Hand-over after the visit to a supplier of robotics courses for technical colleges.

They need a small two-legged walking robot that students program and then watch walk, unheld, on a bench or a smooth classroom floor. They expect to order 50 a year.

What they asked for:
- Twelve driven axes and a 6 V supply, as their course material assumes.
- Steps of at least 30 mm, with the foot clearing 5 mm floor strips.
- Two simple arms that help balance and push a foam ball. They carry nothing.
- A camera at head height, looking ahead, whose pictures students can read out.
- At least 30 minutes of walking on a charge. Lithium cells are barred from the classrooms.
- It is kept in cupboards with 430 mm under the shelf, and weighs no more than 1.6 kg.
- It will fall over often, from its own feet, and should come away undamaged.
- A stop that cuts all drives without relying on software, and that can be reached with the robot standing or on its back.
- A flat place of 45 by 35 mm on the front for the college's label, which must not rub off in a fall.
- A technician changes any failed drive with hand tools in half an hour.

It must fit what they own: 6 V chargers ending in an XT30 socket, and 3.3 V serial leads with a 3.5 mm three-pole plug (IEC 60603-11). Radio is not allowed.

Rooms are dry and heated.

Price: they will pay about €1,500, so parts and labour together must stay under €750.

Our side: machine shop, sheet and tube work, welding, printing and electronics assembly in house or nearby, with moulders, foundries, finishers and the usual catalogue suppliers on call.

---

**What one leg has to carry**

In every step one leg holds the whole robot. At the 1.6 kg limit about 1.2 kg hangs on that leg's hip. With the hips 64 mm apart, the centre of this weight lies some 50 mm to the side of the hip's roll axis: 1.2 × 9.81 × 0.05 = 0.59 N·m, held for as long as the step lasts. This sizes the drives.

A fall drops the centre of mass by about 0.2 m: 1.6 × 9.81 × 0.2 = 3.1 J. Stopped in some 7 mm, that is 450 N on whatever lands first.

**Where the twelve axes go**

Pushing a ball takes one axis in each shoulder, which leaves five for each leg: hip roll, hip pitch, knee, ankle pitch and ankle roll. Six in each leg would add hip yaw for turning, but leave fixed arms. I keep the arms, so the robot can turn only by sliding its soles.

The gait is static: the weight moves over one sole before the other foot lifts. A dynamic gait needs faster sensing and drives than the price allows.

**Drives that the price allows**

€750 rules out bus actuators with their own bearings and encoders. I take stock hobby servos. The standard size in its stronger digital form stalls at 1.8 N·m at 6 V, and I rate it at 0.7 N·m. A 1 N·m servo in the same case would hold the hip at 60 % of stall and run hot.

At the ankle, 0.7 N·m holds 1.6 kg up to 0.7 / 15.7 = 45 mm off the axis, which is about where the toe ends. In the walking crouch the knee stands 20 mm forward, which takes 0.31 N·m. I allow 0.5 with the sway, to be tested. The shoulders get 0.34 N·m mini servos, which stall at 3 N at the arm's tip, 113 mm out.

At each leg joint the next link screws straight to a 24 mm horn. A second bearing opposite the horn would relieve the output's ball bearings, but it would sit on the servo's floor, where the lead leaves, and turn every link into a fork. I leave it out, and the bearings take all the bending.

**Legs made mostly of servos**

Hip pitch and knee servos stand end to end and form the thigh. With both inner ears kept, the thigh would grow by 13 mm. So those ears are milled off, a 1 mm divider goes between the cases, and the axes lie 61.6 mm apart. Two folded 1.5 mm straps are bonded along the cases. Bent sideways by a stalled roll servo, the two webs see 1,800 / (2 × 1.5 × 21.5² / 6) = 8 MPa.

The shin is 2 mm sheet, 69 mm from axis to axis. The hip pitch axis is then 20 + 36 + 69 + 61.6 = 186.6 mm above the floor.

A 36 mm step with 14 mm of lift bends the knee to 64° and the ankle to 38°. Their ranges are 90° and 45°.

**Where roll meets pitch**

Crossing the two axes in one point needs a gimbal round the servos. Set 36 mm apart, they need only one folded link. This leaves 15.9 mm between the two cases, of which the pitch servo's ear takes 7.

The link's neck is 16 mm long and 2.5 mm thick. Twisted by 0.6 N·m it sees 600 / (0.3 × 16 × 2.5²) = 20 MPa of shear. At the relief I estimate 110 MPa, against a yield of 193, still to be tested. A stalled servo trebles that to 330, past yield, so the link needs thicker sheet or a longer neck before release. Printed nylon of the same thickness would be about forty times softer, and the lifted foot would drag.

The pitch servos' rubber boots point at the roll servo, so a small printed guide turns each one outward.

**Getting the weight over one sole**

Both hips roll by 14°. The trunk moves about 48 mm sideways and the legs' centre about 20, so the common centre moves some 34 mm. The sole runs from 21 to 63 mm off the middle. It is 96 mm long, with printed caps at toe and heel.

**The trunk**

An orange folded pelvis holds both hip roll servos. The chest box stands on it with the controller inside. A back frame carries shoulders and camera, and a pocket behind holds the pack. Much of this weight lies behind the hips, so the trunk leans forward by 6.5°, which brings a point 100 mm up forward by 11 mm.

Without lithium I take five AA nickel-metal-hydride cells, 6 V and 2 Ah. At an estimated 3 A of walking current, that is 40 minutes.

The chest lid has a sunken field of 51 by 40.5 mm for the label, with a frame 2 mm higher round it.

**Stop, charging and falls**

Stop switch, start button and serial jack sit on top of a hood between the shoulders, where no limb reaches. The hood's blank 3 mm back stands 4 mm behind the rims of switch and jack and takes a backward fall.

The stop opens the gate drive of the servo rail's transistor without the processor. The servos have no brakes, so a stopped robot folds up. The pack's XT30 plug pulls out of the hood's right side and goes straight into the charger.

**Fifty sets without tooling**

At 50 a year and €750, no mould or press tool pays. Brackets are laser-cut and folded 5052, which bends at a radius of one thickness. The arms are harder 6061, bent at 2.5 thicknesses. Ear holes that touch a bend are drilled after folding. Chest box, lid, clamp, caps and guides are printed in PA12 powder. Only the ear bushes are turned; the mill makes the nut strips and trims the thigh servos.

**Twelve leads into the chest**

Four leads run up the back of each leg through clips, with a loop at each joint, and the hip roll's joins them at the pelvis. All ten enter the chest by a duct. Leg servos are bought with 500 mm leads, so the longest run of 450 mm needs no splice. Each servo has its own keyed socket and resettable fuse.

**Assembly and service**

Shins and thighs are made up first; the thighs are bonded, with the ear screws holding them while they cure. Each leg is built from the foot up and hung on its hip horn. Then the leads are threaded and get their plugs, the board goes in, and the lid closes. The horns' spline steps are trimmed out in software.

A thigh can't be bonded anew within a half-hour repair, so it is changed whole. With every ten robots go a left and a right thigh, ready bonded with both servos, horns, clips and the hip pitch servo's guide, and one ankle pitch servo with its guide on and its clip loose, since the clip sits on the servo's other side in the other leg. That is five leg servos, or half a one for each robot, which the €750 must carry too.

**Check against the brief**

- Twelve axes, 6 V, no lithium, no radio: met.
- Walking unheld: sideways the centre comes 13 mm inside the sole's edge; fore and aft it must be worked out, then tested.
- Steps of 30 mm over 5 mm strips: 36 and 14 mm commanded; to be tested, since servos and links give. The 14 mm is reached only halfway through each swing, so the gait must first be changed to lift the foot before it swings and lower it after.
- Arms and ball: 3 N at the tip at stall; to be tested.
- Camera ahead at head height, pictures by the serial lead: met, with the lens 368 mm up and 6.5° down with the trunk.
- 30 minutes: 40 worked out; to be tested.
- Height 430 mm: met, 383 with the arms forward or down. Raised upright they reach 436, so they must be lowered first.
- Mass 1.6 kg: 1.33 estimated; to be weighed.
- Falls: to be tested, once the arms are changed. A sideways fall lands on one: 450 N at its elbow, 16 mm beyond the horn's rim, gives 450 × 16 / (25.5 × 2² / 6) = 424 MPa, against a yield of 276. They need thicker sheet, or a bumper that lands first.
- Stop: met by its circuit, and in reach with the robot standing. On its back the switch's rim is only 4 mm off the floor, so the reach there is to be tested.
- Label 45 by 35 mm: the field is met; its wear in falls is to be tested.
- Charger and serial lead: met, by the pack's XT30 plug and a 3.3 V jack for 3.5 mm three-pole plugs.
- Drive changed in half an hour: to be tested. A thigh servo changed alone would need an ear milled off, new straps and a new bond, so a spare thigh goes in whole. I estimate 4 minutes for the chest lid, 6 for the six link screws at hip roll, hip pitch and knee, 12 to thread and crimp two leads, 2 to move the two ankle leads into the new thigh's clips and 5 for the horn trims: 29 in all, which leaves hardly anything to spare. Each failed thigh servo takes a good one out with it. The other servos unscrew, but their leads must be threaded and crimped again. Before release, a technician must have changed a thigh and each of the other drives with hand tools inside the half hour, leads, plugs and new horn trims included.
- €750: not costed, which must be done before release. It decided the stock servos, the static gait and the tool-free processes.

Other weak spots are the unsupported far side of every joint, and hip roll, which stops at 25° outward, or 21° with the pitch joint turned far. The model still has both these weak spots, and what a fall puts on the output bearings must be worked out.

design.py (build123d, millimetres) builds the pieces and their assembly, and ends with product, the parts list, where each made piece names the folder of its shop programs. Its other words: bodies: what moves as one, the first standing still; joins: how the copies of a body hold; joints: a tree, each at 0 in the pose drawn; cables: drawn only; order: each copy with the way it comes from, and how far; show: about six seconds of the product at work; yearly: how many are made in a year; spec: the ratings, loads, sizes and flows of such a product; drives: what moves each axis; tools: tool points with their payload; balances: it walks, flies, swims or balances. Part 1 of 2:

FILE: design.py
"""Twelve-axis servo biped: folded aluminium sheet, hobby servos, a controller in the chest and a board camera as its head."""

import math
from collections import namedtuple

from build123d import *


# Sheet; the inside bend radius is one thickness, except in the arms
SHEET = 1.5
THIN = 1  # thigh dividers and nut seats
THICK = 2  # shins and arms, for the servos' stall torque and for knocks
LINK_T = 2.5  # cross links, whose necks carry the robot on one leg
BEND = 2 * SHEET  # outside radius
GAP = 0.3  # between a servo case and the sheet that is folded round it
RELIEF = 1.5  # width of the bend reliefs
RELIEF_DEPTH = BEND + 0.8
TAB_CORNER = 2  # ear tabs of feet and pelvis, which a lead passes
M25, M25_CLEAR = 2.5, 2.7
M3, M3_CLEAR, M3_LOOSE = 3, 3.4, 3.8  # loose where the holes lie across a bend

# Servos. z is the output's axis, z = 0 the underside of the ears, and the lead leaves at +x
Servo = namedtuple("Servo", "length width axis down up cover collar pitch rows horn horn_face horn_screws")
STANDARD = Servo(length=40.4, width=20, axis=10.1, down=27, up=8.5, cover=11, collar=12, pitch=49.5, rows=(-5, 5), horn=24, horn_face=16.6, horn_screws=14)
MINI = Servo(length=29, width=13, axis=6.7, down=19.5, up=7.5, cover=9.7, collar=10.7, pitch=37, rows=(0,), horn=20, horn_face=15.3, horn_screws=13)
EAR_T, EAR_REACH, EAR_HOLE = 2.5, 7, 4.4
FLOOR_BEVEL, CASE_NOTCH = (1, 2), 3.8
BOOT_L, BOOT_T, BOOT_ROOT, BOOT_TIP = 6.5, 2, 7, 4.4
BOOT_BEND = 2 * BOOT_L / math.pi  # hip and ankle pitch: a guide holds the rubber boot outward by a quarter turn, out of the roll servo's way
BOOT_PIVOT = Vector(STANDARD.axis, BOOT_T / 2 - STANDARD.down - BOOT_BEND)  # centre of that turn, in the servo's x and z
GUIDE_L, GUIDE_W, GUIDE_TIP, GUIDE_WALL, GUIDE_PLAY = 9, 10, 8, 1.2, 0.15
EYE_W, EYE_IN, EYE_OUT = 5.8, 1.4, 0.6  # the guide's eye, and how far it reaches over the boot's tip and past it
EAR_TRIM, TRIM_BAND = 0.1, (-0.5, 5.5)  # the thigh servos' far ears are milled off this far under the case's end, within 0.05
SPLINE, SPLINE_TEETH = 5.9, 25  # standard 25-tooth servo spline, tapped M3
HORN_T, HORN_WEB = 3, 1.8
BUSH_D, BUSH_L, BUSH_FLANGE, BUSH_T, BUSH_CHAMFER = 4.3, 2.3, 7.4, 0.8, 0.3
STRIP_L, STRIP_W, STRIP_T, STRIP_CORNER, STRIP_CHAMFER = 16, 5, 3, 0.5, 0.9  # nut strip behind a tab, where the bend leaves no seat for a nut
CENTRE_HOLE = 6.5  # in every link, round the horn's own screw

# Axes
LEG_X = 32  # roll axes from the middle
ANKLE_ROLL_Z = 20
CROSS = 36  # roll axis to pitch axis, at ankle and hip
SHIN = 69
SERVO_TAIL = STANDARD.length - STANDARD.axis
THIGH = 2 * SERVO_TAIL + THIN
LEAN = 6.5  # the trunk leans forward at the hips
ANKLE_Z = ANKLE_ROLL_Z + CROSS
KNEE_Z = ANKLE_Z + SHIN
HIP_Z = KNEE_Z + THIGH

# Cross link, at ankles and hips
LOBE = 12.5
FOLD = 16  # length of the fold between the lobes
HORN_SET = 11  # a horn's face to the other axis
LINK_CORNER = HORN_SET + LINK_T
ROLL_EAR_Y = STANDARD.horn_face - HORN_SET
PITCH_EAR_X = LEG_X + ROLL_EAR_Y

# Shin
SHIN_W, SHIN_TOP, SHIN_SHELF = 25, 17.5, 29
EAR_SET = THICK + STANDARD.horn_face  # outer face to the underside of the servo's ears
SHIN_END = SHIN - SERVO_TAIL - 0.7

# Thigh
STRAP_W, STRAP_TAB, STRAP_CORNER = 21.5, 7.6, 1.5  # the straps are of the same sheet as foot and pelvis
STRAP_RELIEF = 1  # radius of the relief between a tab's bend and the web's
BOND = 0.1  # glue line between a strap's web and the servos' sides
STRAP_SIDE, STRAP_END = STANDARD.width / 2 + BOND, THIGH / 2 + STANDARD.axis + GAP  # inside the web and the flanges
TAB_SIDE = STRAP_SIDE - SHEET
DIVIDER_IN, DIVIDER_OUT = 10.5, 28  # from the ears' underside

# Foot
FOOT_X = LEG_X - STANDARD.axis + STANDARD.length / 2
FOOT_W, FOOT_FRONT, FOOT_BACK, FOOT_Z = 40, -44, 50, 1.5
UPRIGHT_BACK = 22.5
CAP_L, CAP_WALL, CAP_PLAY = 16, 0.9, 0.25
CAP_BEVEL, CAP_RISE = 5, 1  # only the sole's corners rise, so that it stands on its full width

# The trunk's sizes count from the hip pitch axis, along the leaning trunk
PELVIS_X = LEG_X + SERVO_TAIL + GAP  # inside the end walls
PELVIS_TOP = CROSS + STANDARD.width / 2 + GAP + SHEET
PELVIS_BOTTOM = CROSS - STANDARD.width / 2
PELVIS_BACK = 23
APRON_X = LEG_X - STANDARD.axis - 2 * GAP
PELVIS_BOLTS = [(s * x, y) for s in (1, -1) for x, y in ((15, 14), (6, 18))]

CHEST_W, CHEST_H, CHEST_Z = 91, 92, 101
CHEST_FRONT, CHEST_BACK = -6, 37
CHEST_WALL, LID_T = 2.5, 3  # wall, and the seam of the lid through which the board goes in
CHEST_SCREW_EDGE = 4
CHEST_SCREWS = [(sx * (CHEST_W / 2 - CHEST_SCREW_EDGE), sy * (CHEST_H / 2 - CHEST_SCREW_EDGE)) for sx in (1, -1) for sy in (1, -1)]
CHEST_DEPTH = CHEST_BACK - CHEST_FRONT - LID_T
PANEL_W, PANEL_H, PANEL_Z, PANEL_RISE = 71, 61.5, 96, 7
RECESS_W, RECESS_H, RECESS_DEPTH = 51, 40.5, 2
INSERT_D, INSERT_L = 4, 5
PLINTH_W, PLINTH_FRONT, PLINTH_BACK = 58, 9.5, 33  # the chest stands on the pelvis
DUCT_W, DUCT_D, DUCT_Y, DUCT_WALL, DUCT_PLAY = 25, 8.6, 28, 1, 0.5  # the leg leads rise into the chest here, and their plugs pass
GROMMET_Z, GROMMET_HOLE, GROMMET_BORE, GROMMET_OD, GROMMET_LIP = 133, 18, 14, 23, 2  # every plug passes it end on, the largest being 11.5 across
SWITCH_Y, SWITCH_Z, SWITCH_CUT = 7, 106.5, (19.4, 13)  # main switch in the right wall
SWITCH_PANEL, SWITCH_DEPTH, SWITCH_TABS = 2, 20, 7  # wall that it snaps into, depth to the tips of its tabs, and their pitch

FRAME_STEP, FRAME_TOP, TONGUE_W, TONGUE_FRONT = 73, 146, PLINTH_W + 1, 9
FRAME_BACK = CHEST_BACK + SHEET
NECK_W, NECK_TOP, SHELF_BACK, SHELF_CORNER = 47, 164.5, 52.5, 3
SHOULDER_X = CHEST_W / 2  # underside of the shoulder servos' ears
SHOULDER_Y = FRAME_BACK + MINI.width / 2
SHOULDER_Z = 132
CLAMP_IN, CLAMP_OUT, CLAMP_H, CLAMP_LIP, CLAMP_SEAT = 14, 38, 23, 4, 10  # holds a shoulder servo's case to the frame
CLAMP_X, CLAMP_Z, CLAMP_PITCH = 19.5, 125.5, 14
CLAMP_BOLTS = [(sx * CLAMP_X, CLAMP_Z + sz * CLAMP_PITCH / 2) for sx in (1, -1) for sz in (1, -1)]

# Hood between the shoulders, where no limb reaches. Its blank back takes a fall; the controls face up, and the pack's socket to the right
HOOD_X, HOOD_BACK, HOOD_BOTTOM, HOOD_TOP = CLAMP_IN + SWITCH_PANEL, 78, 104, 131
HOOD_WALL, HOOD_FLOOR, HOOD_ROUND = 3, 2, 2  # its back, its floor, and the edges that meet the ground
PANEL_FRONT = 50  # the leads from shoulders and camera go down in front of the panel
STOP_X, STOP_Y, KEY_X, START_Y, JACK_Y = -6.3, 63.5, 7.7, 58, 70
SLEEVE_L, SLEEVE_H, SLEEVE_FRONT, SLEEVE_DEPTH, SLEEVE_PLAY = 9, 11, 58, 6, 0.2  # takes the pack's socket
INLET = Vector(SLEEVE_DEPTH - HOOD_X - SLEEVE_L, 66, HOOD_BOTTOM + SLEEVE_H / 2)  # the shoulder on which that socket sits
Fitting = namedtuple("Fitting", "bush pitch body depth nut")  # goes in from behind the panel, and a ring nut holds it
BUTTON = Fitting(bush=8, pitch=0.75, body=10, depth=10, nut=10.5)
JACK = Fitting(bush=6, pitch=0.5, body=8, depth=10, nut=8)
FITTING_PLAY, RING_T, LUG_L = 0.3, 2, 3.5

POCKET_W, POCKET_BACK, POCKET_TOP = 88, 57, 98
POCKET_BOLTS = [(s * 17.5, 27) for s in (1, -1)]
CELL_D, CELL_L, CELLS = 14.5, 51, 5  # sleeved AA cells, IEC HR6
PACK_Y = POCKET_BACK - SHEET - CELL_D / 2
PACK_W, PACK_TOP = CELLS * CELL_D, PELVIS_TOP + CELL_L
BAND_W, BAND_T, BAND_SLOT = 16, 1, (20, 2.5)  # the band holds the pack down, and the belt holds it sideways
BELT_Z = PELVIS_TOP + CELL_L / 2

ARM_W, ARM_ROOT, ARM_OFFSET, ARM_ANGLE, ARM_REACH, ARM_CORNER = 25.5, 13, 15.5, 50, 113, 8
ARM_BEND = 2.5 * THICK  # the hard alloy takes no tighter bend

CAMERA_W, CAMERA_H, CAMERA_FRONT, CAMERA_D, CAMERA_WALL = 44, 26, 35, 18, 3
CAMERA_BOLTS = [(s * 17, 45) for s in (1, -1)]
LENS_Z, LENS_D, LENS_L = 13.5, 12, 10  # M12 x 0.5 board lens
HOLDER_W, HOLDER_H, HOLDER_SCREWS, HOLDER_STEP = 15, 4, 17, 1.5  # its holder stands on a corner, with a screw hole in a step at each side
CRADLE_TAB_W, CRADLE_H, CRADLE_BACK = 10, 16.5, 49.5

# Controller board; its own x and y lie along the trunk's x and z
BOARD_W, BOARD_H, BOARD_T, BOARD_Z, BOARD_CORNER = 82, 60, 1.6, 97, 2  # a servo plug passes under its lower edge
BOARD_HOLES = [(sx * 32, sy * 26) for sx in (1, -1) for sy in (1, -1)]
BOARD_HOLE, BOSS_D, BOSS_H = 3.2, 9, 8
BOARD_Y = CHEST_BACK - CHEST_WALL - BOSS_H
PIN_PITCH, PIN, PIN_HOLE = 2.54, 0.64, 1.2  # keyed 2.54 mm friction-lock headers
SOCKET_H, PLUG_H, GRIP = 3.2, 12.8, 0.04  # a contact is sprung this far by its pin
PH_PITCH, PH_PIN, PH_HOLE, PH_T, PH_OFFSET, PH_FLOOR, PH_H, PH_MATED = 2, 0.5, 0.75, 4.5, -0.55, 1.2, 6, 8  # JST PH headers, for camera and panel
CAMERA_WAYS, PANEL_WAYS = 8, 6
SERVO_PORTS = {"ankle roll": (4.5, -25), "ankle pitch": (13.5, -25), "hip pitch": (22.5, -25), "shoulder": (4.5, -17.5), "knee": (13.5, -17.5), "hip roll": (22.5, -17.5)}  # left side
CAMERA_PORT, PANEL_PORT, BATTERY_PORT, FUSE_AT = (0, 25), (12.5, 18.5), (20, 25), (27, 11)
SWITCH_PORTS = ((-21.5, 25), (-14.5, 25))  # main switch, servo switch
XT30_W, XT30_T, XT30_H, XT30_PITCH, XT30_HOLE = 10.2, 5.2, 16, 5, 1.8
FUSE_PINS, FUSE_HOLE = (3.4, 9.92), 1.8  # holder for a mini blade fuse, ISO 8820-3

CLIP_W, CLIP_L, CLIP_H, CLIP_WALL = 12, 8, 5.5, 1
CLIP_X = PITCH_EAR_X + 12
CLIP_Z = (ANKLE_Z + 17, KNEE_Z + 20, HIP_Z - 20)
HIP_CLIP = Vector(30, ROLL_EAR_Y + STANDARD.down, CROSS - 3)  # on the hip roll servo's floor

SIDES = {"left": 1, "right": -1}
UP = (Align.CENTER, Align.CENTER, Align.MIN)
DOWN = (Align.CENTER, Align.CENTER, Align.MAX)


def ear_holes(servo, ends=(1, -1)):
    """Ear holes in the servo's own x and y; end 1 is the output's end."""
    return [(servo.axis - servo.length / 2 + end * servo.pitch / 2, y) for end in ends for y in servo.rows]


def folded(t, *corners, radius=None):
    """Section of a strip of thickness t. One face runs through the corners, and the metal lies to its left."""
    points = [Vector(c) for c in corners]
    normals = [Vector(0, 0, 1).cross(b - a).normalized() for a, b in zip(points, points[1:])]
    pairs = list(zip([normals[0], *normals], [*normals, normals[-1]]))
    others = [p + (a + b) * t / (1 + a.dot(b)) for p, (a, b) in zip(points, pairs)]
    with BuildSketch() as section:
        Polygon(*points, *others[::-1], align=None)
        for point, other, (a, b) in list(zip(points, others, pairs))[1:-1]:
            inner, outer = (other, point) if a.cross(b).Z > 0 else (point, other)
            fillet(section.vertices().sort_by_distance(inner)[0], radius or t)
            fillet(section.vertices().sort_by_distance(outer)[0], (radius or t) + t)
    return section.sketch


def span(x0, x1, y0, y1):
    """A rectangle by its limits."""
    with BuildSketch() as area:
        with Locations(((x0 + x1) / 2, (y0 + y1) / 2)):
            Rectangle(abs(x1 - x0), abs(y1 - y0))
    return area.sketch


def horn_holes(servo, turn=0):
    """The three holes by which a link sits on a horn."""
    with BuildSketch() as holes:
        Circle(CENTRE_HOLE / 2)
        with PolarLocations(servo.horn_screws / 2, 2, start_angle=turn):
            Circle(M25_CLEAR / 2)
    return holes.sketch


def along_y(y):
    """Sketch plane at that y, with the sketch's x and y along x and z; it faces forward."""
    return Plane.XZ.offset(-y)


# ---------------------------------------------------------------- folded sheet


def make_foot(drilled=True):
    """z = 0 is the plate's underside, x = 0 its middle."""
    inside = STANDARD.length / 2 + GAP
    axis = ANKLE_ROLL_Z - FOOT_Z
    low, high = axis - STANDARD.width / 2, axis + STANDARD.width / 2
    flat = inside - SHEET
    with BuildPart() as foot:
        with BuildSketch():
            add(span(0, FOOT_W / 2, FOOT_FRONT, FOOT_BACK))
            fillet(vertices().group_by(Axis.X)[-1], 1)
            add(span(flat, FOOT_W, ROLL_EAR_Y, UPRIGHT_BACK), mode=Mode.SUBTRACT)
            for y in (ROLL_EAR_Y - RELIEF, UPRIGHT_BACK):
                add(span(flat + BEND - RELIEF_DEPTH, FOOT_W, y, y + RELIEF), mode=Mode.SUBTRACT)
        extrude(amount=SHEET)
        with BuildSketch(along_y(UPRIGHT_BACK)):  # upright
            add(folded(SHEET, (0, 0), (inside + SHEET, 0), (inside + SHEET, high)))
        extrude(amount=UPRIGHT_BACK - ROLL_EAR_Y)
        with BuildSketch(Plane.YZ.offset(inside)):
            add(span(ROLL_EAR_Y, ROLL_EAR_Y + BEND, low, high))
            add(span(ROLL_EAR_Y, ROLL_EAR_Y + RELIEF_DEPTH, low - RELIEF, low))
        extrude(amount=SHEET, mode=Mode.SUBTRACT)
        with BuildSketch(Plane.XY.offset(low)):  # ear tab
            add(folded(SHEET, (inside, UPRIGHT_BACK), (inside, ROLL_EAR_Y), (inside + EAR_REACH + 0.5, ROLL_EAR_Y)))
        extrude(amount=high - low)
        fillet(foot.edges().filter_by(Axis.Y).group_by(Axis.X)[-1], TAB_CORNER)
        if drilled:  # the ear holes come after bending
            with BuildSketch(along_y(ROLL_EAR_Y)):
                with Locations(*[(STANDARD.pitch / 2, axis + y) for y in STANDARD.rows]):
                    Circle(M25_CLEAR / 2)
            extrude(amount=-SHEET, mode=Mode.SUBTRACT)
        mirror(about=Plane.YZ)
    return foot.part


def make_cross_link_a():
    """Left ankle and right hip. The fold's outer corner lies on z, the roll axis at z = 0 and the pitch axis at z = CROSS."""
    near, far = (CROSS - FOLD) / 2, (CROSS + FOLD) / 2
    bend, edge = 2 * LINK_T, LINK_CORNER - LOBE
    tip = Vector(bend - LINK_CORNER, far)
    tangent = Vector(LINK_CORNER, 0) + tip.normalized().rotate(Axis.Z, -math.degrees(math.acos(LOBE / tip.length))) * LOBE
    with BuildSketch() as lobe:
        with BuildLine():
            Polyline((edge, 0), (edge, near - LINK_T), (bend, near - LINK_T))
            ThreePointArc((bend, near - LINK_T), (bend + LINK_T / 2, near - LINK_T / 2), (bend, near))  # the relief ends round, for it lies in the neck
            Polyline((bend, near), (bend, far), tangent)
            ThreePointArc(tangent, (LINK_CORNER, -LOBE), (edge, 0))
        make_face()
        with Locations((LINK_CORNER, 0)):
            add(horn_holes(STANDARD), mode=Mode.SUBTRACT)
    with BuildPart() as link:
        extrude(Plane.XZ * lobe.sketch, amount=LINK_T, dir=(0, 1, 0))
        extrude(Plane((0, 0, CROSS), x_dir=(0, 1, 0), z_dir=(-1, 0, 0)) * lobe.sketch, amount=LINK_T, dir=(1, 0, 0))
        with BuildSketch(Plane.XY.offset(near)):
            add(folded(LINK_T, (0, bend + 0.5), (0, 0), (bend + 0.5, 0)))
            add(span(0, bend, 0, bend), mode=Mode.INTERSECT)
        extrude(amount=FOLD)
    return link.part


def make_cross_link_b():
    """Right ankle and left hip."""
    other = make_cross_link_a()
    with BuildPart() as link:
        add(other)
        mirror(about=Plane.YZ, mode=Mode.REPLACE)
    return link.part


def make_shin():
    """The knee axis is x, and x = 0 the face away from the horn."""
    with BuildPart() as shin:
        with BuildSketch(Plane.XZ):
            add(folded(THICK, (0, SHIN_TOP), (0, -SHIN_SHELF), (EAR_SET, -SHIN_SHELF), (EAR_SET, -SHIN_END)))
        extrude(amount=SHIN_W / 2, both=True)
        with BuildSketch(Plane.YZ):
            add(span(-SHIN_W / 2, SHIN_W / 2, -SHIN_END, SHIN_TOP - SHIN_W / 2))
            fillet(vertices().group_by(Axis.Y)[0], 1)
            with Locations((0, SHIN_TOP - SHIN_W / 2)):
                Circle(SHIN_W / 2)
            add(horn_holes(STANDARD), mode=Mode.SUBTRACT)
            with Locations(*[(y, -SHIN - x) for x, y in ear_holes(STANDARD, (-1,))]):
                Circle(M25_CLEAR / 2, mode=Mode.SUBTRACT)
        extrude(amount=EAR_SET + THICK, mode=Mode.INTERSECT)
    return shin.part


def make_thigh_strap(drilled=True):
    """The front strap of the left thigh: x = 0 is the ears' underside, z = 0 halfway between hip and knee."""
    root, shoulder = BEND + STRAP_RELIEF, STRAP_END - SHEET
    with BuildPart() as strap:
        with BuildSketch(Plane.YZ.offset(root)):  # web, and the flange over the case's end
            add(folded(SHEET, (-STRAP_SIDE, 0), (-STRAP_SIDE, STRAP_END), (-GAP, STRAP_END)))
        extrude(amount=STRAP_W - root)
        with BuildSketch(along_y(-STRAP_SIDE)):  # the web's side of the relief
            add(span(0, root, 0, shoulder))
            with Locations((0, shoulder)):
                SlotCenterToCenter(2 * BEND, 2 * STRAP_RELIEF, mode=Mode.SUBTRACT)
        extrude(amount=SHEET)
        with BuildSketch(along_y(-GAP)):  # ear tab
            add(folded(SHEET, (0, STRAP_END + STRAP_TAB), (0, STRAP_END), (STRAP_W, STRAP_END)))
        extrude(amount=TAB_SIDE - GAP)
        fillet(strap.edges().filter_by(Axis.X).group_by(Axis.Z)[-1], STRAP_CORNER)
        with BuildSketch(Plane.XY.offset(STRAP_END)):  # the tab's side of the relief
            with Locations((0, -TAB_SIDE)):
                SlotCenterToCenter(2 * BEND, 2 * STRAP_RELIEF)
        extrude(amount=BEND, mode=Mode.SUBTRACT)
        with BuildSketch(Plane.YZ):
            with Locations((-TAB_SIDE, STRAP_END + BEND)):
                Circle(STRAP_RELIEF)
            if drilled:  # the ear hole comes after bending
                with Locations((STANDARD.rows[0], THIGH / 2 + ear_holes(STANDARD)[0][0])):
                    Circle(M25_CLEAR / 2)
        extrude(amount=SHEET, mode=Mode.SUBTRACT)
        mirror(about=Plane.XY)
    return strap.part


def make_nut_seat():
    """Lies on a thigh's two ear tabs, and lifts their nuts over the bend. x and y are the servo's."""
    root = STANDARD.axis + GAP
    with BuildPart() as seat:
        with BuildSketch():
            add(span(root + BEND, root + STRAP_TAB, -TAB_SIDE, TAB_SIDE))
            fillet(vertices().group_by(Axis.X)[-1], STRAP_CORNER)
            with Locations(*[(x - BEND / 2, y) for x, y in ear_holes(STANDARD, (1,))]):  # it slips over both screws
                SlotCenterToCenter(BEND, M25_CLEAR, mode=Mode.SUBTRACT)
            with Locations((root + STRAP_TAB, 0)):  # follows the gap between the tabs
                SlotOverall(5, THIN, mode=Mode.SUBTRACT)
        extrude(amount=THIN)
    return seat.part


def make_thigh_divider():
    """x = 0 is the ears' underside. The straps lie in its two notches."""
    edge = STRAP_SIDE + SHEET
    with BuildPart() as divider:
        with BuildSketch():
            add(span(-DIVIDER_IN, DIVIDER_OUT, -edge, edge))
            fillet(vertices(), 1)
            for s in (1, -1):
                add(span(-GAP, STRAP_W + GAP, s * (STANDARD.width / 2 - BOND), s * edge), mode=Mode.SUBTRACT)
        extrude(amount=THIN)
    return divider.part


def make_pelvis(drilled=True):
    under = PELVIS_TOP - SHEET
    with BuildPart() as pelvis:
        with BuildSketch(along_y(PELVIS_BACK)):  # top and end wall
            add(folded(SHEET, (0, under), (PELVIS_X, under), (PELVIS_X, PELVIS_BOTTOM)))
        extrude(amount=PELVIS_BACK - ROLL_EAR_Y - BEND)
        with BuildSketch(Plane.XY.offset(under)):
            add(span(APRON_X + RELIEF, PELVIS_X - BEND, ROLL_EAR_Y, ROLL_EAR_Y + BEND))
        extrude(amount=SHEET)
        with BuildSketch(Plane.XY.offset(under)):
            add(span(APRON_X, APRON_X + RELIEF, ROLL_EAR_Y, ROLL_EAR_Y + RELIEF_DEPTH))
            with Locations(*[p for p in PELVIS_BOLTS if p[0] > 0]):
                Circle(M3_CLEAR / 2)
        extrude(amount=SHEET, mode=Mode.SUBTRACT)
        with BuildSketch(Plane.YZ):  # apron, for the inner ears
            add(folded(SHEET, (ROLL_EAR_Y + BEND + 0.5, PELVIS_TOP), (ROLL_EAR_Y, PELVIS_TOP), (ROLL_EAR_Y, PELVIS_BOTTOM)))
        extrude(amount=APRON_X)
        with BuildSketch(Plane.XY.offset(PELVIS_BOTTOM)):  # tab for the outer ear
            add(folded(SHEET, (PELVIS_X, PELVIS_BACK), (PELVIS_X, ROLL_EAR_Y), (PELVIS_X + EAR_REACH + 0.5, ROLL_EAR_Y)))
        extrude(amount=PELVIS_TOP - BEND - PELVIS_BOTTOM)
        fillet(pelvis.edges().filter_by(Axis.Y).group_by(Axis.X)[-1], TAB_CORNER)
        if drilled:  # the ear holes come after bending
            with BuildSketch(along_y(ROLL_EAR_Y)):
                with Locations(*[(LEG_X - x, CROSS + y) for x, y in ear_holes(STANDARD)]):
                    Circle(M25_CLEAR / 2)
            extrude(amount=-SHEET, mode=Mode.SUBTRACT)
        mirror(about=Plane.YZ)
    return pelvis.part


def duct_window():
    """Opening round the chest's cable duct, in the frame's foot and the pocket's floor."""
    with BuildSketch() as window:
        with Locations((0, DUCT_Y)):
            RectangleRounded(DUCT_W + 2 * DUCT_PLAY, DUCT_D + 2 * DUCT_PLAY, 2)
    return window.sketch


def make_back_frame():
    """Foot on the pelvis, plate behind the chest, shoulder tabs, neck and camera shelf."""
    edge = SHOULDER_X - BEND
    case_top = SHOULDER_Z + MINI.axis + GAP
    case_bottom = SHOULDER_Z + MINI.axis - MINI.length - GAP
    with BuildPart() as frame:
        with BuildSketch(Plane.YZ):
            add(folded(SHEET, (TONGUE_FRONT, PELVIS_TOP), (FRAME_BACK, PELVIS_TOP), (FRAME_BACK, NECK_TOP - SHEET), (SHELF_BACK, NECK_TOP - SHEET)))
        extrude(amount=CHEST_W / 2)
        with BuildSketch(Plane.XZ):  # outline of plate and neck
            Polygon((CHEST_W, FRAME_STEP), (edge, FRAME_STEP), (edge, FRAME_TOP), (NECK_W / 2, FRAME_TOP), (NECK_W / 2, NECK_TOP), (CHEST_W, NECK_TOP), align=None)
            fillet(vertices().sort_by_distance((edge, FRAME_STEP, 0))[0], 1)
        extrude(amount=SHELF_BACK, both=True, mode=Mode.SUBTRACT)
        fillet(frame.edges().filter_by(Axis.Z).group_by(Axis.Y)[-1].sort_by(Axis.X)[-1], SHELF_CORNER)
        with BuildSketch(Plane.XY.offset(PELVIS_TOP)):  # the foot narrows to a tongue
            add(span(TONGUE_W / 2, CHEST_W, 0, PELVIS_BACK + 1))
            fillet(vertices(), 3)
            add(duct_window())
            with Locations(*PELVIS_BOLTS, *POCKET_BOLTS):
                Circle(M3_LOOSE / 2)
        extrude(amount=SHEET, mode=Mode.SUBTRACT)
        for z in (case_top, case_bottom - (FRAME_TOP - case_top)):  # tabs for the shoulder servo's ears
            with BuildSketch(Plane.XY.offset(z)):
                add(folded(SHEET, (edge - 1, CHEST_BACK), (SHOULDER_X, CHEST_BACK), (SHOULDER_X, SHOULDER_Y + MINI.width / 2)))
            extrude(amount=FRAME_TOP - case_top)
        with BuildSketch(Plane.YZ.offset(SHOULDER_X)):
            with Locations(*[(SHOULDER_Y, SHOULDER_Z + x) for x, _ in ear_holes(MINI)]):
                Circle(M25_CLEAR / 2)
        extrude(amount=-SHEET, mode=Mode.SUBTRACT)
        with BuildSketch(along_y(FRAME_BACK)):
            with Locations(*CLAMP_BOLTS):
                Circle(M3_LOOSE / 2)
            with Locations((0, GROMMET_Z)):
                Circle(GROMMET_HOLE / 2)
        extrude(amount=SHEET, mode=Mode.SUBTRACT)
        with BuildSketch(Plane.XY.offset(NECK_TOP)):
            with Locations(*CAMERA_BOLTS):
                Circle(M25_CLEAR / 2)
        extrude(amount=-SHEET, mode=Mode.SUBTRACT)
        mirror(about=Plane.YZ)
    return frame.part


def make_battery_pocket():
    """Its floor runs forward under the frame's foot."""
    under = PELVIS_TOP - SHEET
    with BuildPart() as pocket:
        with BuildSketch(Plane.YZ):
            add(folded(SHEET, (PELVIS_BACK + GAP, under), (POCKET_BACK, under), (POCKET_BACK, POCKET_TOP)))
        extrude(amount=POCKET_W / 2, both=True)
        fillet(pocket.edges().filter_by(Axis.Y).group_by(Axis.Z)[-1], 1.5)
        with BuildSketch(Plane.XY.offset(under)):
            add(duct_window())
            add(span(-DUCT_W / 2 - DUCT_PLAY, DUCT_W / 2 + DUCT_PLAY, PELVIS_BACK, DUCT_Y))
            with Locations(*POCKET_BOLTS):
                Circle(M3_CLEAR / 2)
            with Locations((0, PACK_Y - CELL_D / 2 - BAND_T / 2)):
                SlotOverall(*BAND_SLOT)  # for the battery band
        extrude(amount=SHEET, mode=Mode.SUBTRACT)
        with BuildSketch(along_y(POCKET_BACK)):  # for the battery belt
            with Locations(*[(s * (PACK_W + BAND_SLOT[1]) / 2, BELT_Z) for s in (1, -1)]):
                SlotOverall(*BAND_SLOT, rotation=90)
        extrude(amount=SHEET, mode=Mode.SUBTRACT)
    return pocket.part


def make_arm():
    """The shoulder axis is z, and z = 0 the face on the horn."""
    elbow = ARM_ROOT + ARM_OFFSET / math.tan(math.radians(ARM_ANGLE))
    with BuildPart() as arm:
        with BuildSketch(Plane.XZ):
            add(folded(THICK, (-ARM_ROOT, 0), (ARM_ROOT, 0), (elbow, ARM_OFFSET), (ARM_REACH, ARM_OFFSET), radius=ARM_BEND))
        extrude(amount=ARM_W / 2, both=True)
        fillet(arm.edges().filter_by(Axis.Z).group_by(Axis.X)[0], ARM_CORNER)
        fillet(arm.edges().filter_by(Axis.Z).group_by(Axis.X)[-1], 1)
        with BuildSketch():
            add(horn_holes(MINI, 90))
        extrude(amount=THICK, mode=Mode.SUBTRACT)
    return arm.part


def make_camera_cradle():
    """z = 0 lies on the neck's shelf."""
    front, tab = CAMERA_FRONT - SHEET, CAMERA_W / 2 - CRADLE_TAB_W
    with BuildPart() as cradle:
        with BuildSketch(Plane.YZ.offset(tab)):
            add(folded(SHEET, (front, CRADLE_H), (front, 0), (CRADLE_BACK, 0)))
        extrude(amount=CRADLE_TAB_W)
        fillet(cradle.edges().filter_by(Axis.Y).group_by(Axis.Z)[-1], 1)
        with BuildSketch():
            add(span(0, tab, front, CRADLE_BACK))
            add(span(tab - RELIEF, tab, front, front + RELIEF_DEPTH), mode=Mode.SUBTRACT)
        extrude(amount=SHEET)
        with Locations(CAMERA_BOLTS[0]):
            Hole(M25_CLEAR / 2)
        mirror(about=Plane.YZ)
    return cradle.part


# ---------------------------------------------------------------- printed, turned and milled


def insert_seats():
    """Mouths of the holes for heat-set inserts, in the chest box's own sizes; z points out of each hole."""
    plinth = PELVIS_TOP + SHEET - CHEST_Z
    return {
        "Lid screw": [Pos(x, y, CHEST_DEPTH) for x, y in CHEST_SCREWS],
        "Board screw": [Pos(x, y + BOARD_Z - CHEST_Z, CHEST_WALL + BOSS_H) for x, y in BOARD_HOLES],
        "Clamp screw": [Pos(x, z - CHEST_Z, 0) * Rot(180, 0, 0) for x, z in CLAMP_BOLTS],
        "Frame screw": [Pos(x, plinth, CHEST_BACK - y) * Rot(90, 0, 0) for x, y in PELVIS_BOLTS + POCKET_BOLTS],
    }


def make_chest_box():
    """z = 0 lies on the back frame and z points forward; y is up."""
    bottom = -CHEST_H / 2
    duct = Plane((0, bottom + CHEST_WALL, CHEST_BACK - DUCT_Y), x_dir=(1, 0, 0), z_dir=(0, -1, 0))
    duct_l = CHEST_Z + bottom + CHEST_WALL - (PELVIS_TOP - SHEET - 1)
    seats, switch = insert_seats(), (SWITCH_Z - CHEST_Z, CHEST_BACK - SWITCH_Y)
    with BuildPart() as box:
        with BuildSketch():
            RectangleRounded(CHEST_W, CHEST_H, 0.6)
        extrude(amount=CHEST_DEPTH)
        with BuildSketch(Plane.XY.offset(CHEST_WALL)):  # room, with a post in each corner
            Rectangle(CHEST_W - 2 * CHEST_WALL, CHEST_H - 2 * CHEST_WALL)
            with Locations(*CHEST_SCREWS):
                RectangleRounded(2 * CHEST_SCREW_EDGE, 2 * CHEST_SCREW_EDGE, 2.4, mode=Mode.SUBTRACT)
        extrude(amount=CHEST_DEPTH, mode=Mode.SUBTRACT)
        with Locations(*seats["Board screw"]):  # bosses
            Cylinder(BOSS_D / 2, BOSS_H, align=DOWN)
        with Locations(*seats["Clamp screw"]):
            Cylinder(BOSS_D / 2, INSERT_L + 2, align=DOWN)
        with BuildSketch(Plane.XZ.offset(-bottom)):  # plinth
            add(span(-PLINTH_W / 2, PLINTH_W / 2, CHEST_BACK - PLINTH_BACK, CHEST_BACK - PLINTH_FRONT))
            fillet(vertices(), 3)
        extrude(amount=CHEST_Z + bottom - PELVIS_TOP - SHEET)
        with Locations(*[at for kind in seats.values() for at in kind]):
            CounterSinkHole(INSERT_D / 2, INSERT_D / 2 + 0.3, INSERT_L + 2, 90)
        with Locations((0, GROMMET_Z - CHEST_Z, CHEST_WALL)):
            Hole(GROMMET_OD / 2 + 0.5, CHEST_WALL)
        with BuildSketch(duct):
            RectangleRounded(DUCT_W, DUCT_D, 2)
        extrude(amount=duct_l)
        chamfer(box.faces().sort_by(Axis.Y)[0].edges(), 0.3)
        with BuildSketch(duct):
            RectangleRounded(DUCT_W - 2 * DUCT_WALL, DUCT_D - 2 * DUCT_WALL, 1)
        extrude(amount=duct_l, mode=Mode.SUBTRACT)
        with BuildSketch(Plane.YZ.offset(-CHEST_W / 2)):  # cut-out for a 21 x 15 rocker switch
            with Locations(switch):
                Rectangle(*SWITCH_CUT)
        extrude(amount=CHEST_WALL, mode=Mode.SUBTRACT)
        with BuildSketch(Plane.YZ.offset(SWITCH_PANEL - CHEST_W / 2)):  # the wall is thinned for its snaps
            with Locations(switch):
                Rectangle(SWITCH_CUT[0] + 4, SWITCH_CUT[1] + 2)
        extrude(amount=CHEST_WALL - SWITCH_PANEL, mode=Mode.SUBTRACT)
    return box.part


def make_chest_lid():
    """z = 0 lies on the box's rim."""
    middle = (0, PANEL_Z - CHEST_Z)
    lip_w, lip_h = CHEST_W - 2 * CHEST_WALL - 0.6, CHEST_H - 2 * CHEST_WALL - 0.6
    with BuildPart() as lid:
        with BuildSketch():
            RectangleRounded(CHEST_W, CHEST_H, 0.6)
        extrude(amount=LID_T)
        with BuildSketch(Plane.XY.offset(LID_T)):
            with Locations(middle):
                RectangleRounded(PANEL_W, PANEL_H, 0.6)
        extrude(amount=PANEL_RISE)
        with BuildSketch(Plane.XY.offset(LID_T + PANEL_RISE)):
            with Locations(middle):
                Rectangle(RECESS_W, RECESS_H)
        extrude(amount=-RECESS_DEPTH, mode=Mode.SUBTRACT)
        with BuildSketch():  # hollow behind the raised panel
            with Locations(middle):
                RectangleRounded(PANEL_W - 2 * CHEST_WALL, PANEL_H - 2 * CHEST_WALL, 2)
        extrude(amount=LID_T + PANEL_RISE - RECESS_DEPTH - CHEST_WALL, mode=Mode.SUBTRACT)
        with BuildSketch():  # lips that locate it in the box
            Rectangle(lip_w, lip_h)
            Rectangle(lip_w - 3, lip_h - 3, mode=Mode.SUBTRACT)
            with Locations(*CHEST_SCREWS):
                Rectangle(3 * CHEST_SCREW_EDGE, 3 * CHEST_SCREW_EDGE, mode=Mode.SUBTRACT)
        extrude(amount=-1.5)
        chamfer(lid.edges().group_by(Axis.Z)[0].filter_by(lambda e: e.length > 10), 0.4)
        with Locations(*CHEST_SCREWS):
            Hole(M3_CLEAR / 2)
    return lid.part


def make_shoulder_clamp():
    """Two blocks, whose lips lie on the servos' cases, and the hood between them, whose walls and floor stand on the frame.
    z = 0 lies on the back frame, and y points down."""
    high, back = MINI.width + CLAMP_LIP, HOOD_BACK - FRAME_BACK
    top, bottom = CLAMP_Z - HOOD_TOP, CLAMP_Z - HOOD_BOTTOM
    panel = Plane((0, top, -FRAME_BACK), x_dir=(1, 0, 0), z_dir=(0, -1, 0))  # its x and y are the trunk's
    inlet = Plane((INLET.X, CLAMP_Z - INLET.Z, INLET.Y - FRAME_BACK), x_dir=(0, 0, 1), z_dir=(-1, 0, 0))
    with BuildPart() as clamp:
        with BuildSketch():  # hood
            add(span(-HOOD_X, HOOD_X, top, bottom))
        extrude(amount=back)
        with BuildSketch(Plane.XY.offset(SLEEVE_FRONT - FRAME_BACK)):  # sleeve; its corner guards the pack's plug
            add(span(-HOOD_X - SLEEVE_L, -HOOD_X, bottom - SLEEVE_H, bottom))
        extrude(amount=HOOD_BACK - SLEEVE_FRONT)
        fillet(clamp.faces().sort_by(Axis.Z)[-1].edges(), HOOD_ROUND)
        for s in (1, -1):  # blocks
            with BuildSketch():
                add(span(s * CLAMP_IN, s * CLAMP_OUT, -CLAMP_H / 2, CLAMP_H / 2))
                fillet(vertices().group_by(Axis.X)[-1 if s > 0 else 0], 2)
            extrude(amount=high)
            with BuildSketch():
                add(span(s * (SHOULDER_X - MINI.down - GAP), s * CLAMP_OUT, -CLAMP_H, CLAMP_H))
            extrude(amount=MINI.width, mode=Mode.SUBTRACT)
        with Locations(*[(x, CLAMP_Z - z, high) for x, z in CLAMP_BOLTS]):
            CounterBoreHole(M3_CLEAR / 2, 3.2, high - CLAMP_SEAT, high)
        with BuildSketch(Plane.YZ):  # room
            Polygon((top, 0), (top, PANEL_FRONT - FRAME_BACK), (top + SWITCH_PANEL, PANEL_FRONT - FRAME_BACK), (top + SWITCH_PANEL, back - HOOD_WALL),
                    (bottom - HOOD_FLOOR, back - HOOD_WALL), (bottom - HOOD_FLOOR, 0), align=None)
        extrude(amount=CLAMP_IN, both=True, mode=Mode.SUBTRACT)
        with BuildSketch(panel):  # for the stop, the start button and the serial jack
            with Locations((STOP_X, STOP_Y)):
                Rectangle(*SWITCH_CUT, rotation=90)
            for fitting, y in ((BUTTON, START_Y), (JACK, JACK_Y)):
                with Locations((KEY_X, y)):
                    Circle((fitting.bush + FITTING_PLAY) / 2)
        extrude(amount=-SWITCH_PANEL, mode=Mode.SUBTRACT)
        with BuildSketch(inlet):  # seat of an XT30 cable socket, and the way for its wires
            add(xt30_section(-SLEEVE_PLAY))
        extrude(amount=SLEEVE_DEPTH, mode=Mode.SUBTRACT)
        chamfer(clamp.faces().filter_by(Axis.X).sort_by_distance(inlet.from_local_coords((0, 0, SLEEVE_DEPTH)))[0].inner_wires()[0].edges(), 0.5)
        with BuildSketch(inlet):
            add(xt30_section(0.6))
        extrude(amount=INLET.X + CLAMP_IN, mode=Mode.SUBTRACT)
    return clamp.part


def make_boot_guide():
    """Bonded to a pitch servo's floor, in the servo's own sizes. The boot lies over its saddle, and its eye holds the boot's tip."""
    saddle, reach = BOOT_BEND - BOOT_T / 2 - GUIDE_PLAY, BOOT_BEND + BOOT_T / 2 + GUIDE_PLAY
    x, z, floor = BOOT_PIVOT.X, BOOT_PIVOT.Y, -STANDARD.down
    end = x + reach + GUIDE_WALL
    with BuildPart() as guide:
        with BuildSketch(Plane.XZ):
            with Locations(BOOT_PIVOT):
                Circle(saddle)
            add(span(x - GUIDE_L, end, z - EYE_OUT, z - BOOT_L), mode=Mode.SUBTRACT)
            Polygon((x - GUIDE_L, floor), (x - GUIDE_L, floor - GUIDE_WALL), (x - saddle, z - EYE_OUT), (end, z - EYE_OUT), (end, z + EYE_IN), (x, z + EYE_IN), (x, floor), align=None)
            chamfer(vertices().sort_by_distance((end, z + EYE_IN, 0))[0], GUIDE_WALL / 2)
        extrude(amount=GUIDE_W / 2, both=True)
        with BuildSketch(Plane.XY.offset(floor)):  # outline, and the eye
            Polygon((x - GUIDE_L, -GUIDE_W / 2), (x, -GUIDE_W / 2), (end, -GUIDE_TIP / 2), (end, GUIDE_TIP / 2), (x, GUIDE_W / 2), (x - GUIDE_L, GUIDE_W / 2), align=None)
            fillet(vertices().group_by(Axis.X)[0] + vertices().group_by(Axis.X)[-1], 1.5)
        extrude(amount=-BOOT_L, mode=Mode.INTERSECT)
        with BuildSketch(Plane.XZ):
            add(span(x, x + reach, floor, z - EYE_OUT))
            with Locations(BOOT_PIVOT):
                Circle(saddle, mode=Mode.SUBTRACT)
        extrude(amount=EYE_W / 2, both=True, mode=Mode.SUBTRACT)
    return guide.part


def make_foot_cap():
    """Toe and heel. z = 0 is the floor, and the foot plate slides in from +y as far as y = 0."""
    half, high = FOOT_W / 2 + CAP_PLAY + CAP_WALL, FOOT_Z + SHEET + CAP_PLAY + CAP_WALL
    with BuildPart() as cap:
        with BuildSketch():
            add(span(-half, half, -CAP_WALL, CAP_L - CAP_WALL))
            fillet(vertices().group_by(Axis.Y)[0], 1.5)
        extrude(amount=high)
        fillet(cap.faces().sort_by(Axis.Z)[-1].edges(), 0.4)
        for s in (1, -1):  # bevels under the corners
            split(bisect_by=Plane((s * half, -CAP_WALL, CAP_RISE), z_dir=(-s * CAP_RISE, CAP_RISE, CAP_BEVEL)))
        with BuildSketch(Plane.XY.offset(FOOT_Z - CAP_PLAY)):  # slot
            add(span(CAP_WALL - half, half - CAP_WALL, 0, 2 * CAP_L))
            fillet(vertices(), 0.8)
        extrude(amount=SHEET + 2 * CAP_PLAY, mode=Mode.SUBTRACT)
    return cap.part


def make_ear_bush():
    """Centres a screw in a servo's ear. z = 0 bears on the ear."""
    with BuildPart() as bush:
        Cylinder(BUSH_FLANGE / 2, BUSH_T, align=UP)
        Cylinder(BUSH_D / 2, BUSH_L, align=DOWN)
        chamfer(bush.edges().group_by(Axis.Z)[0], BUSH_CHAMFER)
        Hole(M25_CLEAR / 2)
    return bush.part


def make_nut_strip():
    """Takes both screws of an ear. z = 0 bears on the tab, and either chamfer clears its bend."""
    with BuildPart() as strip:
        with BuildSketch():
            RectangleRounded(STRIP_W, STRIP_L, STRIP_CORNER)
        extrude(amount=STRIP_T)
        with BuildSketch(Plane.XZ):
            with GridLocations(STRIP_W, 0, 2, 1):
                RegularPolygon(STRIP_CHAMFER, 4)
        extrude(amount=STRIP_L, both=True, mode=Mode.SUBTRACT)
        with Locations(*[(0, y) for y in STANDARD.rows]):
            Hole(M25 / 2)  # tapped
    return strip.part


# ---------------------------------------------------------------- servos


def boot_outline(servo):
    """The rubber boot of the lead; its wide root is caught in the case's floor."""
    with BuildSketch(Plane.XY.offset(-servo.down)) as outline:
        Polygon((servo.axis - 1, -BOOT_ROOT / 2), (servo.axis + BOOT_L, -BOOT_TIP / 2), (servo.axis + BOOT_L, BOOT_TIP / 2), (servo.axis - 1, BOOT_ROOT / 2), align=None)
    return outline.sketch


def servo_boot(servo):
    with BuildPart() as part:
        extrude(boot_outline(servo), amount=BOOT_T)
    return part.part


def servo_case(servo, ends=(1, -1)):
    middle, half = servo.axis - servo.length / 2, servo.width / 2
    nose = 0.58 * servo.length  # the gear cover's reach from the axis
    with BuildPart() as case:
        with BuildSketch(Plane.XY.offset(-servo.down)):
            with Locations((middle, 0)):
                RectangleRounded(servo.length, servo.width, 1)
        extrude(amount=servo.down + servo.up)
        chamfer(case.faces().sort_by(Axis.Z)[0].edges(), 0.6)
        with BuildSketch(Plane.YZ):  # the floor tapers along its sides
            Polygon((half - FLOOR_BEVEL[0], -servo.down), (half, -servo.down), (half, FLOOR_BEVEL[1] - servo.down), align=None)
            mirror(about=Plane.YZ)
        extrude(amount=servo.length, both=True, mode=Mode.SUBTRACT)
        for z in (-0.2, 4 - servo.down):  # seams between lid, middle and floor
            with BuildSketch(Plane.XY.offset(z)):
                with Locations((middle, 0)):
                    Rectangle(servo.length + 1, servo.width + 1)
                    RectangleRounded(servo.length - 0.3, servo.width - 0.3, 0.9, mode=Mode.SUBTRACT)
            extrude(amount=0.2, mode=Mode.SUBTRACT)
        with BuildSketch(Plane.XY.offset(-servo.down)):  # the four case screws, sunk in the floor's corners
            with Locations((middle, 0)), GridLocations(servo.length, servo.width, 2, 2):
                RectangleRounded(2 * CASE_NOTCH, 2 * CASE_NOTCH, CASE_NOTCH / 2)
        extrude(amount=2.2, mode=Mode.SUBTRACT)
        with Locations((middle, 0, 1 - servo.down)), GridLocations(servo.length - CASE_NOTCH, servo.width - CASE_NOTCH, 2, 2):
            Cylinder(1.5, 1.2, align=UP)
            for turn in (0, 90):  # cross recess
                Box(1.8, 0.4, 0.6, rotation=(0, 0, turn), align=UP, mode=Mode.SUBTRACT)
        with BuildSketch(Plane.XY.offset(servo.up)):  # gear cover
            add(span(-nose, servo.axis - 1, 1 - half, half - 1))
            fillet(vertices(), 1)
            with Locations((0.6 * half + 1.5 - nose - 3, 0)):
                Circle(0.6 * half)
        extrude(amount=servo.cover - servo.up)
        with Locations((0, 0, servo.cover)):
            Cylinder(0.7 * half, servo.collar - servo.cover, align=UP)
        for end in ends:  # slotted ears
            root = middle + end * servo.length / 2
            with BuildSketch():
                add(span(root - end * 2, root + end * EAR_REACH, 0.6 - half, half - 0.6))
                fillet(vertices(), 1.2)
                with Locations(*ear_holes(servo, (end,))):
                    Circle(EAR_HOLE / 2, mode=Mode.SUBTRACT)
                    with Locations((end * 2.5, 0)):
                        Rectangle(5, 2.4, mode=Mode.SUBTRACT)
            extrude(amount=EAR_T)
            if len(servo.rows) > 1:
                with BuildSketch(Plane.XZ):  # rib
                    Polygon((root, EAR_T), (root + end * (EAR_REACH - 1), EAR_T), (root, EAR_T + 2.5), align=None)
                extrude(amount=0.7, both=True)
        extrude(boot_outline(servo), amount=BOOT_T, mode=Mode.SUBTRACT)
        with Locations((0, 0, servo.collar)):
            Hole(SPLINE / 2 + 0.05, 5)
    return case.part


def spline_section():
    with BuildSketch() as teeth:
        Polygon(*[Vector(SPLINE / 2 - 0.3 * (k % 2), 0).rotate(Axis.Z, k * 180 / SPLINE_TEETH) for k in range(2 * SPLINE_TEETH)], align=None)
    return teeth.sketch


def servo_output(servo):
    top = servo.horn_face - HORN_WEB
    with BuildPart() as output:
        with Locations((0, 0, servo.collar - 5)):
            Cylinder(SPLINE / 2, 5.3, align=UP)
        extrude(Plane.XY.offset(servo.collar) * spline_section(), amount=top - servo.collar)
        with Locations((0, 0, top)):
            Hole(M3 / 2, 6)
    return output.part


def horn_trim_holes(servo):
    return [Vector(r, 0).rotate(Axis.Z, a) for a in (45, 90, 135, 225, 270, 315) for r in (servo.horn / 2 - 2, servo.horn / 2 - 4.5)]


def servo_horn(servo):
    hub = servo.collar + 0.5
    with BuildPart() as horn:
        with Locations((0, 0, servo.horn_face)):
            Cylinder(servo.horn / 2, HORN_T, align=DOWN)
        chamfer(horn.edges().filter_by(GeomType.CIRCLE), 0.4)
        with Locations((0, 0, hub)):
            Cylinder(4.4, servo.horn_face - hub, align=UP)
        extrude(Plane.XY.offset(hub) * spline_section(), amount=servo.horn_face - HORN_WEB - hub, mode=Mode.SUBTRACT)
        with Locations((0, 0, servo.horn_face)):
            Hole(M3_CLEAR / 2)
            with PolarLocations(servo.horn_screws / 2, 2):
                Hole(M25 / 2)  # tapped
            with Locations(*horn_trim_holes(servo)):
                Hole(0.5)
    return horn.part


def make_servo_case():
    return servo_case(STANDARD)


def make_thigh_servo_case():
    """A stock servo. Its far ear and rib are milled off just under the case's end, so that the moulded face bears on the divider."""
    trimmed = servo_case(STANDARD, ends=(1,))
    with BuildPart() as case:
        add(trimmed)
        with BuildSketch(Plane.YZ.offset(-SERVO_TAIL)):
            add(span(-STANDARD.width, STANDARD.width, *TRIM_BAND))
        extrude(amount=EAR_TRIM, mode=Mode.SUBTRACT)
    return case.part


def make_shoulder_servo_case():
    return servo_case(MINI)


def make_servo_boot():
    return servo_boot(STANDARD)


def make_pitch_servo_boot():
    """The same boot, as its guide holds it on the hip and ankle pitch servos."""
    with BuildPart() as part:
        with BuildSketch(Plane.XZ):
            with Locations(BOOT_PIVOT):
                Circle(BOOT_BEND + BOOT_T / 2)
                Circle(BOOT_BEND - BOOT_T / 2, mode=Mode.SUBTRACT)
                Rectangle(BOOT_L, BOOT_L, align=Align.MIN, mode=Mode.INTERSECT)
            add(span(STANDARD.axis - 1, STANDARD.axis, -STANDARD.down, BOOT_T - STANDARD.down))
        extrude(amount=BOOT_ROOT, both=True)
        extrude(boot_outline(STANDARD), amount=BOOT_L, both=True, mode=Mode.INTERSECT)
    return part.part


def make_shoulder_servo_boot():
    return servo_boot(MINI)


def make_servo_output():
    return servo_output(STANDARD)


def make_shoulder_servo_output():
    return servo_output(MINI)

def make_horn():
    return servo_horn(STANDARD)


def make_shoulder_horn():
    return servo_horn(MINI)


# ---------------------------------------------------------------- camera and electrics


def make_camera():
    """z = 0 lies in the cradle."""
    with BuildPart() as camera:
        with BuildSketch(Plane.YZ):  # sensor board, floor and buffer board
            add(span(CAMERA_FRONT, CAMERA_FRONT + CAMERA_D, 0, CAMERA_H))
            fillet(vertices().sort_by_distance((0, 0, 0))[0], SHEET)
            add(span(CAMERA_FRONT + CAMERA_WALL, CAMERA_FRONT + CAMERA_D - CAMERA_WALL, CAMERA_WALL, CAMERA_H), mode=Mode.SUBTRACT)
        extrude(amount=CAMERA_W / 2, both=True)
        with BuildSketch(along_y(CAMERA_FRONT)):  # lens holder
            with Locations((0, LENS_Z)):
                RectangleRounded(HOLDER_W, HOLDER_W, 1, rotation=45)
        extrude(amount=HOLDER_H)
        with Locations(along_y(CAMERA_FRONT - HOLDER_H) * Pos(0, LENS_Z)), GridLocations(HOLDER_SCREWS, 0, 2, 1):
            CounterBoreHole(0.7, 2.3, HOLDER_STEP, HOLDER_H)
        with Locations(along_y(CAMERA_FRONT) * Pos(0, LENS_Z)):
            Cylinder(LENS_D / 2 - 0.4, LENS_L - 1, align=UP)
            Cylinder(LENS_D / 2, LENS_L - 2.6, align=UP)
            with Locations((0, 0, LENS_L)):
                Cylinder(LENS_D / 2, 2, align=DOWN)
                CounterSinkHole(3.5, 4.8, 1.8, 90)
            with Locations((0, 0, LENS_L - 1.5)):  # front glass
                Cylinder(3.6, 4, align=DOWN)
        with BuildSketch(along_y(CAMERA_FRONT)):
            with Locations(*[(s * (CAMERA_W / 2 - 2.3), CAMERA_H - 2) for s in (1, -1)]):
                Circle(0.9)
        extrude(amount=-CAMERA_WALL, mode=Mode.SUBTRACT)
        with Locations((0, CAMERA_FRONT + CAMERA_D + 1.5, 9)):  # plug of the ribbon, drawn as one with the module
            Box(14, 3, 6)
        with Locations(*CAMERA_BOLTS):
            Hole(M25_CLEAR / 2)
    return camera.part


def pin_row(count, pitch=PIN_PITCH):
    return [((k - (count - 1) / 2) * pitch, 0) for k in range(count)]


def servo_ports():
    return {f"{side} {name}": (s * x, y) for side, s in SIDES.items() for name, (x, y) in SERVO_PORTS.items()}


def make_controller_board():
    headers = [(at, 3) for at in servo_ports().values()] + [(at, 2) for at in SWITCH_PORTS]
    with BuildPart() as board:
        with BuildSketch():
            RectangleRounded(BOARD_W, BOARD_H, BOARD_CORNER)
            with Locations(*BOARD_HOLES):
                Circle(BOARD_HOLE / 2, mode=Mode.SUBTRACT)
            with Locations(*[(x + dx, y) for (x, y), count in headers for dx, _ in pin_row(count)]):
                Circle(PIN_HOLE / 2, mode=Mode.SUBTRACT)
            with Locations(*[(x + dx, y) for (x, y), count in ((CAMERA_PORT, CAMERA_WAYS), (PANEL_PORT, PANEL_WAYS)) for dx, _ in pin_row(count, PH_PITCH)]):
                Circle(PH_HOLE / 2, mode=Mode.SUBTRACT)
            with Locations(BATTERY_PORT), GridLocations(XT30_PITCH, 0, 2, 1):
                Circle(XT30_HOLE / 2, mode=Mode.SUBTRACT)
            with Locations(FUSE_AT), GridLocations(*FUSE_PINS, 2, 2):
                Circle(FUSE_HOLE / 2, mode=Mode.SUBTRACT)
        extrude(amount=BOARD_T)
    return board.part


def header(count):
    """Keyed header; z = 0 is the board's top."""
    with BuildPart() as part:
        Box(count * PIN_PITCH, 5.8, SOCKET_H, align=UP)
        with Locations((0, -2.4, 0)):  # lock ramp, which keys the plug
            Box((count - 1) * PIN_PITCH, 1, 11, align=UP)
        with Locations(*[(x, 0, -3.2) for x, _ in pin_row(count)]):
            Box(PIN, PIN, 14, align=UP)
    return part.part


def plug(count):
    with BuildPart() as part:
        with Locations((0, 0.5, SOCKET_H)):
            Box(count * PIN_PITCH + 0.4, 4.8, PLUG_H, align=UP)
        with Locations(*[(s * (count * PIN_PITCH - 0.4) / 2, -2.4, SOCKET_H) for s in (1, -1)]):  # key ribs
            Box(0.8, 1, 6, align=UP)
        with Locations(*[(x, 0, SOCKET_H) for x, _ in pin_row(count)]):
            Box(PIN - GRIP, PIN - GRIP, 8.5, align=UP, mode=Mode.SUBTRACT)
    return part.part


def ph_header(count):
    """Shrouded header; z = 0 is the board's top."""
    long = (count + 1) * PH_PITCH
    with BuildPart() as part:
        with Locations((0, PH_OFFSET)):
            Box(long, PH_T, PH_H, align=UP)
        with Locations((0, PH_OFFSET, PH_FLOOR)):
            Box(long - 1.2, PH_T - 1.2, PH_H, align=UP, mode=Mode.SUBTRACT)
        with Locations((0, PH_OFFSET + PH_T / 2, PH_FLOOR)):  # slot, which keys the plug
            Box(long - 5, 2, PH_H, align=UP, mode=Mode.SUBTRACT)
        with Locations(*[(x, 0, -3.4) for x, _ in pin_row(count, PH_PITCH)]):
            Box(PH_PIN, PH_PIN, 8.6, align=UP)
    return part.part


def ph_plug(count):
    long = (count + 1) * PH_PITCH
    with BuildPart() as part:
        with Locations((0, PH_OFFSET, PH_FLOOR)):
            Box(long - 1.4, PH_T - 1.4, PH_H - PH_FLOOR, align=UP)
        with Locations((0, PH_OFFSET + PH_T / 2 - 0.5, PH_FLOOR)):  # key
            Box(long - 5.4, 1, PH_H - PH_FLOOR, align=UP)
        with Locations((0, PH_OFFSET, PH_H)):
            Box(long, PH_T, PH_MATED - PH_H, align=UP)
        with Locations(*[(x, 0, PH_FLOOR) for x, _ in pin_row(count, PH_PITCH)]):
            Box(PH_PIN - GRIP, PH_PIN - GRIP, 4.5, align=UP, mode=Mode.SUBTRACT)
    return part.part


def make_servo_socket():
    return header(3)


def make_servo_plug():
    return plug(3)


def make_switch_socket():
    return header(2)


def make_switch_plug():
    return plug(2)


def make_camera_socket():
    return ph_header(CAMERA_WAYS)


def make_camera_plug():
    return ph_plug(CAMERA_WAYS)


def make_panel_socket():
    return ph_header(PANEL_WAYS)


def make_panel_plug():
    return ph_plug(PANEL_WAYS)


def xt30_section(less=0):
    with BuildSketch() as section:
        Rectangle(XT30_W - 2 * less, XT30_T - 2 * less)
        fillet(vertices().group_by(Axis.X)[0], 2.4 - less)  # the round end keys it
    return section.sketch


def make_lead_socket():
    with BuildPart() as socket:
        extrude(xt30_section(), amount=9)
        extrude(Plane.XY.offset(3) * xt30_section(0.6), amount=6, mode=Mode.SUBTRACT)
    return socket.part


def make_battery_socket():
    shell = make_lead_socket()
    with BuildPart() as socket:
        add(shell)
        with Locations(*pin_row(2, XT30_PITCH)):
            Cylinder(0.8, 3, align=DOWN)
    return socket.part


def make_battery_plug():
    with BuildPart() as part:
        extrude(Plane.XY.offset(3) * xt30_section(0.6 - GRIP / 2), amount=6)
        extrude(Plane.XY.offset(9) * xt30_section(), amount=XT30_H - 9)
    return part.part


def make_fuse_holder():
    with BuildPart() as holder:
        Box(6.7, 16, 7.4, align=UP)
        with Locations((0, 0, 1.4)), GridLocations(0, 8.1, 1, 2):
            Box(0.8 - GRIP, 2.8, 6, align=UP, mode=Mode.SUBTRACT)
        with GridLocations(*FUSE_PINS, 2, 2):
            Box(0.5, 1.5, 3, align=DOWN)
    return holder.part


def make_fuse():
    with BuildPart() as fuse:
        with Locations((0, 0, 7.4)):
            Box(3.8, 10.9, 8.8, align=UP)
            with GridLocations(0, 8.1, 1, 2):
                Box(0.8, 2.8, 5.8, align=DOWN)
    return fuse.part


def make_rocker_switch():
    """z = 0 is the panel's face."""
    long, wide = SWITCH_CUT[0] - 0.3, SWITCH_CUT[1] - 0.3
    with BuildPart() as switch:
        with BuildSketch():
            RectangleRounded(21, 15, 1)
        extrude(amount=2)
        Box(long, wide, 12.5, align=DOWN)
        with BuildSketch(Plane.XZ):  # snap wedges
            Polygon((long / 2, -SWITCH_PANEL), (long / 2 + 0.7, -SWITCH_PANEL), (long / 2, -8), align=None)
            mirror(about=Plane.YZ)
        extrude(amount=2.8, both=True)
        with BuildSketch(Plane.XZ):  # rocker, switched on
            Polygon((-8.3, 2), (8.3, 2), (8.3, 2.3), (0, 2.5), (-7.6, 5), align=None)
        extrude(amount=5.5, both=True)
        with Locations((0, 0, -12.5), (SWITCH_TABS, 0, -12.5)):
            Box(0.8, 4.8, SWITCH_DEPTH - 12.5, align=DOWN)
    return switch.part


def panel_fitting(fitting):
    """Body, threaded bush and three solder lugs. z = 0 is the panel's face."""
    with BuildPart() as part:
        with Locations((0, 0, -SWITCH_PANEL)):
            Cylinder(fitting.body / 2, fitting.depth, align=DOWN)
            Cylinder(fitting.bush / 2, SWITCH_PANEL + RING_T + 1, align=UP)
        chamfer(part.edges().group_by(Axis.Z)[-1], 0.3)
        with Locations((0, 0, -SWITCH_PANEL - fitting.depth)), GridLocations(2.5, 0, 3, 1):
            Box(0.4, 2, LUG_L, align=DOWN)
    return part.part


def make_start_button():
    body = panel_fitting(BUTTON)
    with BuildPart() as button:
        add(body)
        Cylinder(2.75, RING_T + 3.5, align=UP)  # lit plunger, as one piece with the body
        fillet(button.edges().group_by(Axis.Z)[-1], 0.6)
    return button.part


def make_serial_jack():
    body = panel_fitting(JACK)
    with BuildPart() as jack:
        add(body)
        with Locations((0, 0, RING_T + 1)):
            Hole(1.8, 14.2)  # for a 3.5 mm plug of three poles, IEC 60603-11
    return jack.part


def ring_nut(fitting):
    with BuildPart() as nut:
        Cylinder(fitting.nut / 2, RING_T, align=UP)
        chamfer(nut.edges().filter_by(GeomType.CIRCLE), 0.2)
        Hole(fitting.bush / 2)
        with Locations((0, 0, RING_T)):  # slots for the driver
            Box(fitting.nut, 1, 0.6, align=DOWN, mode=Mode.SUBTRACT)
    return nut.part


def make_button_nut():
    return ring_nut(BUTTON)


def make_jack_nut():
    return ring_nut(JACK)


def make_battery():
    with BuildPart() as pack:
        with BuildSketch():
            SlotOverall(PACK_W, CELL_D)
        extrude(amount=CELL_L)
        fillet(pack.edges().filter_by(Plane.XY), SHEET)
        with GridLocations(CELL_D, CELL_D + 7, CELLS - 1, 2):  # the sleeve is drawn in between the cells
            Cylinder(5, CELL_L, align=UP, mode=Mode.SUBTRACT)
    return pack.part
